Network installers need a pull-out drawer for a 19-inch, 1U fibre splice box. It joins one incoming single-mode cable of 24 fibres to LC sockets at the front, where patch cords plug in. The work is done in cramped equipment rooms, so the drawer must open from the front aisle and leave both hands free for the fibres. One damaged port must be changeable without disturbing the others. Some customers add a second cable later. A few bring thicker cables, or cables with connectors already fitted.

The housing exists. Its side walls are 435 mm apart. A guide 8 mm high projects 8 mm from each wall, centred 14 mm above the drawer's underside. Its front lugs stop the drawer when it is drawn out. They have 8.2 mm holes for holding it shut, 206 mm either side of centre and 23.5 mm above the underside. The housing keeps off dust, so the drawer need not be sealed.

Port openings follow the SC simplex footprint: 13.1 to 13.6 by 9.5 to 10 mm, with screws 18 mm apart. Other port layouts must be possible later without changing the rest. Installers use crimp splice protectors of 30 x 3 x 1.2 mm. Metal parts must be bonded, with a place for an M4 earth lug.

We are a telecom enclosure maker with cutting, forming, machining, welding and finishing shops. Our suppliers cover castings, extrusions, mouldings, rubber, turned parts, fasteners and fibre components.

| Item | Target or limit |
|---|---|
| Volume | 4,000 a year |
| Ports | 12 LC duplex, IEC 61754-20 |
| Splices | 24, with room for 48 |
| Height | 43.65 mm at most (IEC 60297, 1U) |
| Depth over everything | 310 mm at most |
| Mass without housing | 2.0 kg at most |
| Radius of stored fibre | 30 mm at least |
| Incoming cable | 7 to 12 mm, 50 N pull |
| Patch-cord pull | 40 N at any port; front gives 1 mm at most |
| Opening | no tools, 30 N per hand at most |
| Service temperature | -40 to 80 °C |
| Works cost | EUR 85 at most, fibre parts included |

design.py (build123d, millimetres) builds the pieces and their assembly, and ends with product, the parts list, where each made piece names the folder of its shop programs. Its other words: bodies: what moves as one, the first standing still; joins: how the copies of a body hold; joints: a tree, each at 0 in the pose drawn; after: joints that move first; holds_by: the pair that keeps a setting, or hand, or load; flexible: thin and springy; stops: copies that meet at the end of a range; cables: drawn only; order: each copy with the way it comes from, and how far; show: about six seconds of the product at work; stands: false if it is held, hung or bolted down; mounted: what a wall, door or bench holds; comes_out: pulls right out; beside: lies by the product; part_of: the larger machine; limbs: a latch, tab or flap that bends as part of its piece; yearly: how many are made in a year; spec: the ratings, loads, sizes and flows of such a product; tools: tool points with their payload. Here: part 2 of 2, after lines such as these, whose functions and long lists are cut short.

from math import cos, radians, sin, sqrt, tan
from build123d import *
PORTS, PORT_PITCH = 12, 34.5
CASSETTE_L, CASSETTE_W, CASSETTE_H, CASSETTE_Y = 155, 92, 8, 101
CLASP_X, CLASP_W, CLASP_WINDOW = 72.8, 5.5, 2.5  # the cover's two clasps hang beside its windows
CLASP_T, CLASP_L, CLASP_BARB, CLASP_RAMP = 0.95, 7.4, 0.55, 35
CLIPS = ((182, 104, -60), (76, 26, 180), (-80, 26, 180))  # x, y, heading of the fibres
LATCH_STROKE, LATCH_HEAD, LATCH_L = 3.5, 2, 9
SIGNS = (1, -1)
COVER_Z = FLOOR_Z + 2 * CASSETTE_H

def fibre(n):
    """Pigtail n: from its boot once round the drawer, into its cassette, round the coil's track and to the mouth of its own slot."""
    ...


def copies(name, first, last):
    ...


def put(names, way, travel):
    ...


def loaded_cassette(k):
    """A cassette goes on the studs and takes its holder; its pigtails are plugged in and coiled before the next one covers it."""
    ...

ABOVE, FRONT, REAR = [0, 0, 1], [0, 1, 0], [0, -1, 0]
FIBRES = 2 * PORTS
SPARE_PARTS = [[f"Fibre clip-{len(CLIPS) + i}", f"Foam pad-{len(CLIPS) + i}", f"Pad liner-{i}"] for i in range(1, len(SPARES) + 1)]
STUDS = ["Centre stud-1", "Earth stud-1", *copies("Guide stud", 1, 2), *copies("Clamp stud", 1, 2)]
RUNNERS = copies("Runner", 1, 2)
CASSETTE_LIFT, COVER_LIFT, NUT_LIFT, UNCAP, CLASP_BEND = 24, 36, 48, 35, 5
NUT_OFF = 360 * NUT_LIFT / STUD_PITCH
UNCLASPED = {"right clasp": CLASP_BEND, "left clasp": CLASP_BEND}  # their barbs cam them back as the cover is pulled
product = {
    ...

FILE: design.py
    "limbs": [{"name": name, "of": "Cover-1", "box": [[s * CLASP_X - 2, -CLASP_W, -CLASP_L - 1], [s * CLASP_X + 2, CLASP_W, -0.1]],
               "at": [s * (CLASP_X - CLASP_T / 2), CASSETTE_Y, COVER_Z], "axis": [0, s, 0], "range": [0, CLASP_BEND]} for name, s in zip(UNCLASPED, SIGNS)],
    "stops": [{"joint": f"{hand} latch", "at": at, "between": [f"Latch plunger-{i}", f"Latch grommet-{i}"]}
              for i, hand in ((1, "right"), (2, "left")) for at in (0, LATCH_STROKE)],
    "cables": [fibre(n) for n in range(FIBRES)],

    "order": [
        {"put": ["Tray-1"]},
        put(STUDS, ABOVE, 40),
        put(RUNNERS, REAR, 70),
        put(copies("Clinch nut", 1, 2), REAR, 10),  # into the bare sheet; the tray is then coated, with threads and studs masked
        *[put([name], ABOVE, 20) for name in (*copies("Toothed washer", 3, 4), "Earth nut-1")],
        put(["Front plate-1"], FRONT, 20),
        put(copies("Toothed washer", 1, 2), FRONT, 15),  # on bare lands: they bond the plate to the tray
        put(copies("Plate screw", 1, 2), FRONT, 15),
        *[put([f"Latch grommet-{i}", f"Latch plunger-{i}"], FRONT, 20) for i in (1, 2)],  # with the plunger pulled
        *[put([f"Adapter-{i}", *copies("Split sleeve", 2 * i - 1, 2 * i)], REAR, 25) for i in range(1, PORTS + 1)],
        put(copies("Adapter screw", 1, FIBRES), FRONT, 20),
        put(["Gland locknut-1"], ABOVE, 45),
        put([f"Gland {part}-1" for part in ("body", "washer", "seal", "cap")], REAR, 20),
        put(copies("Test report", 1, 2), ABOVE, 20),
        *[put([f"Fibre clip-{i}", f"Foam pad-{i}"], ABOVE, 45) for i in range(1, len(CLIPS) + 1)],  # liners peeled off
        *[put(parts, ABOVE, 45) for parts in SPARE_PARTS],
        *loaded_cassette(1),
        *loaded_cassette(2),
        put(["Cover-1"], ABOVE, 30),
        put(["Finger nut-1"], ABOVE, 30),
        put(copies("Dust plug", 1, PORTS), FRONT, 15),
    ],
    "stands": False,  # it rides in the housing; taken out, it also lies on its lower lip and rear edge
    "mounted": ["Tray-1"],
    "beside": [*copies("Test report", 1, 2), *[name for parts in SPARE_PARTS for name in parts]],
    "show": [
        {"move": {"left latch": LATCH_STROKE, "right latch": LATCH_STROKE}, "seconds": 0.7},
        {"move": {"nut": NUT_OFF}, "seconds": 1.2},
        {"move": UNCLASPED, "seconds": 0.2},
        {"move": {"cover": COVER_LIFT}, "seconds": 0.6},
        {"move": {"cassette": CASSETTE_LIFT, "uncap": UNCAP}, "seconds": 0.9},
        {"move": {"cassette": 0, "uncap": 0}, "seconds": 0.7},
        {"move": {"cover": 0}, "seconds": 0.5},
        {"move": dict.fromkeys(UNCLASPED, 0), "seconds": 0.2},
        {"move": {"nut": 0}, "seconds": 0.9},
        {"move": {"left latch": 0, "right latch": 0}, "seconds": 0.4},
    ],
    "spec": {
        "mates": [["Adapter-1", "LC adapter"]],
        "swap": {"pull": FRONT, "grip": "Latch plunger-1", "release": "right latch", "tools": False},
        "celsius": [-40, 80],
        "watts": 0,
        "loads": [{"on": "Gland body-1", "newtons": 50, "way": REAR}, {"on": "Adapter-6", "newtons": 40, "way": FRONT},  # cable and patch cord
                  {"on": "Latch plunger-1", "newtons": 30, "way": FRONT}],  # a finger's pull on a knob
    },
}
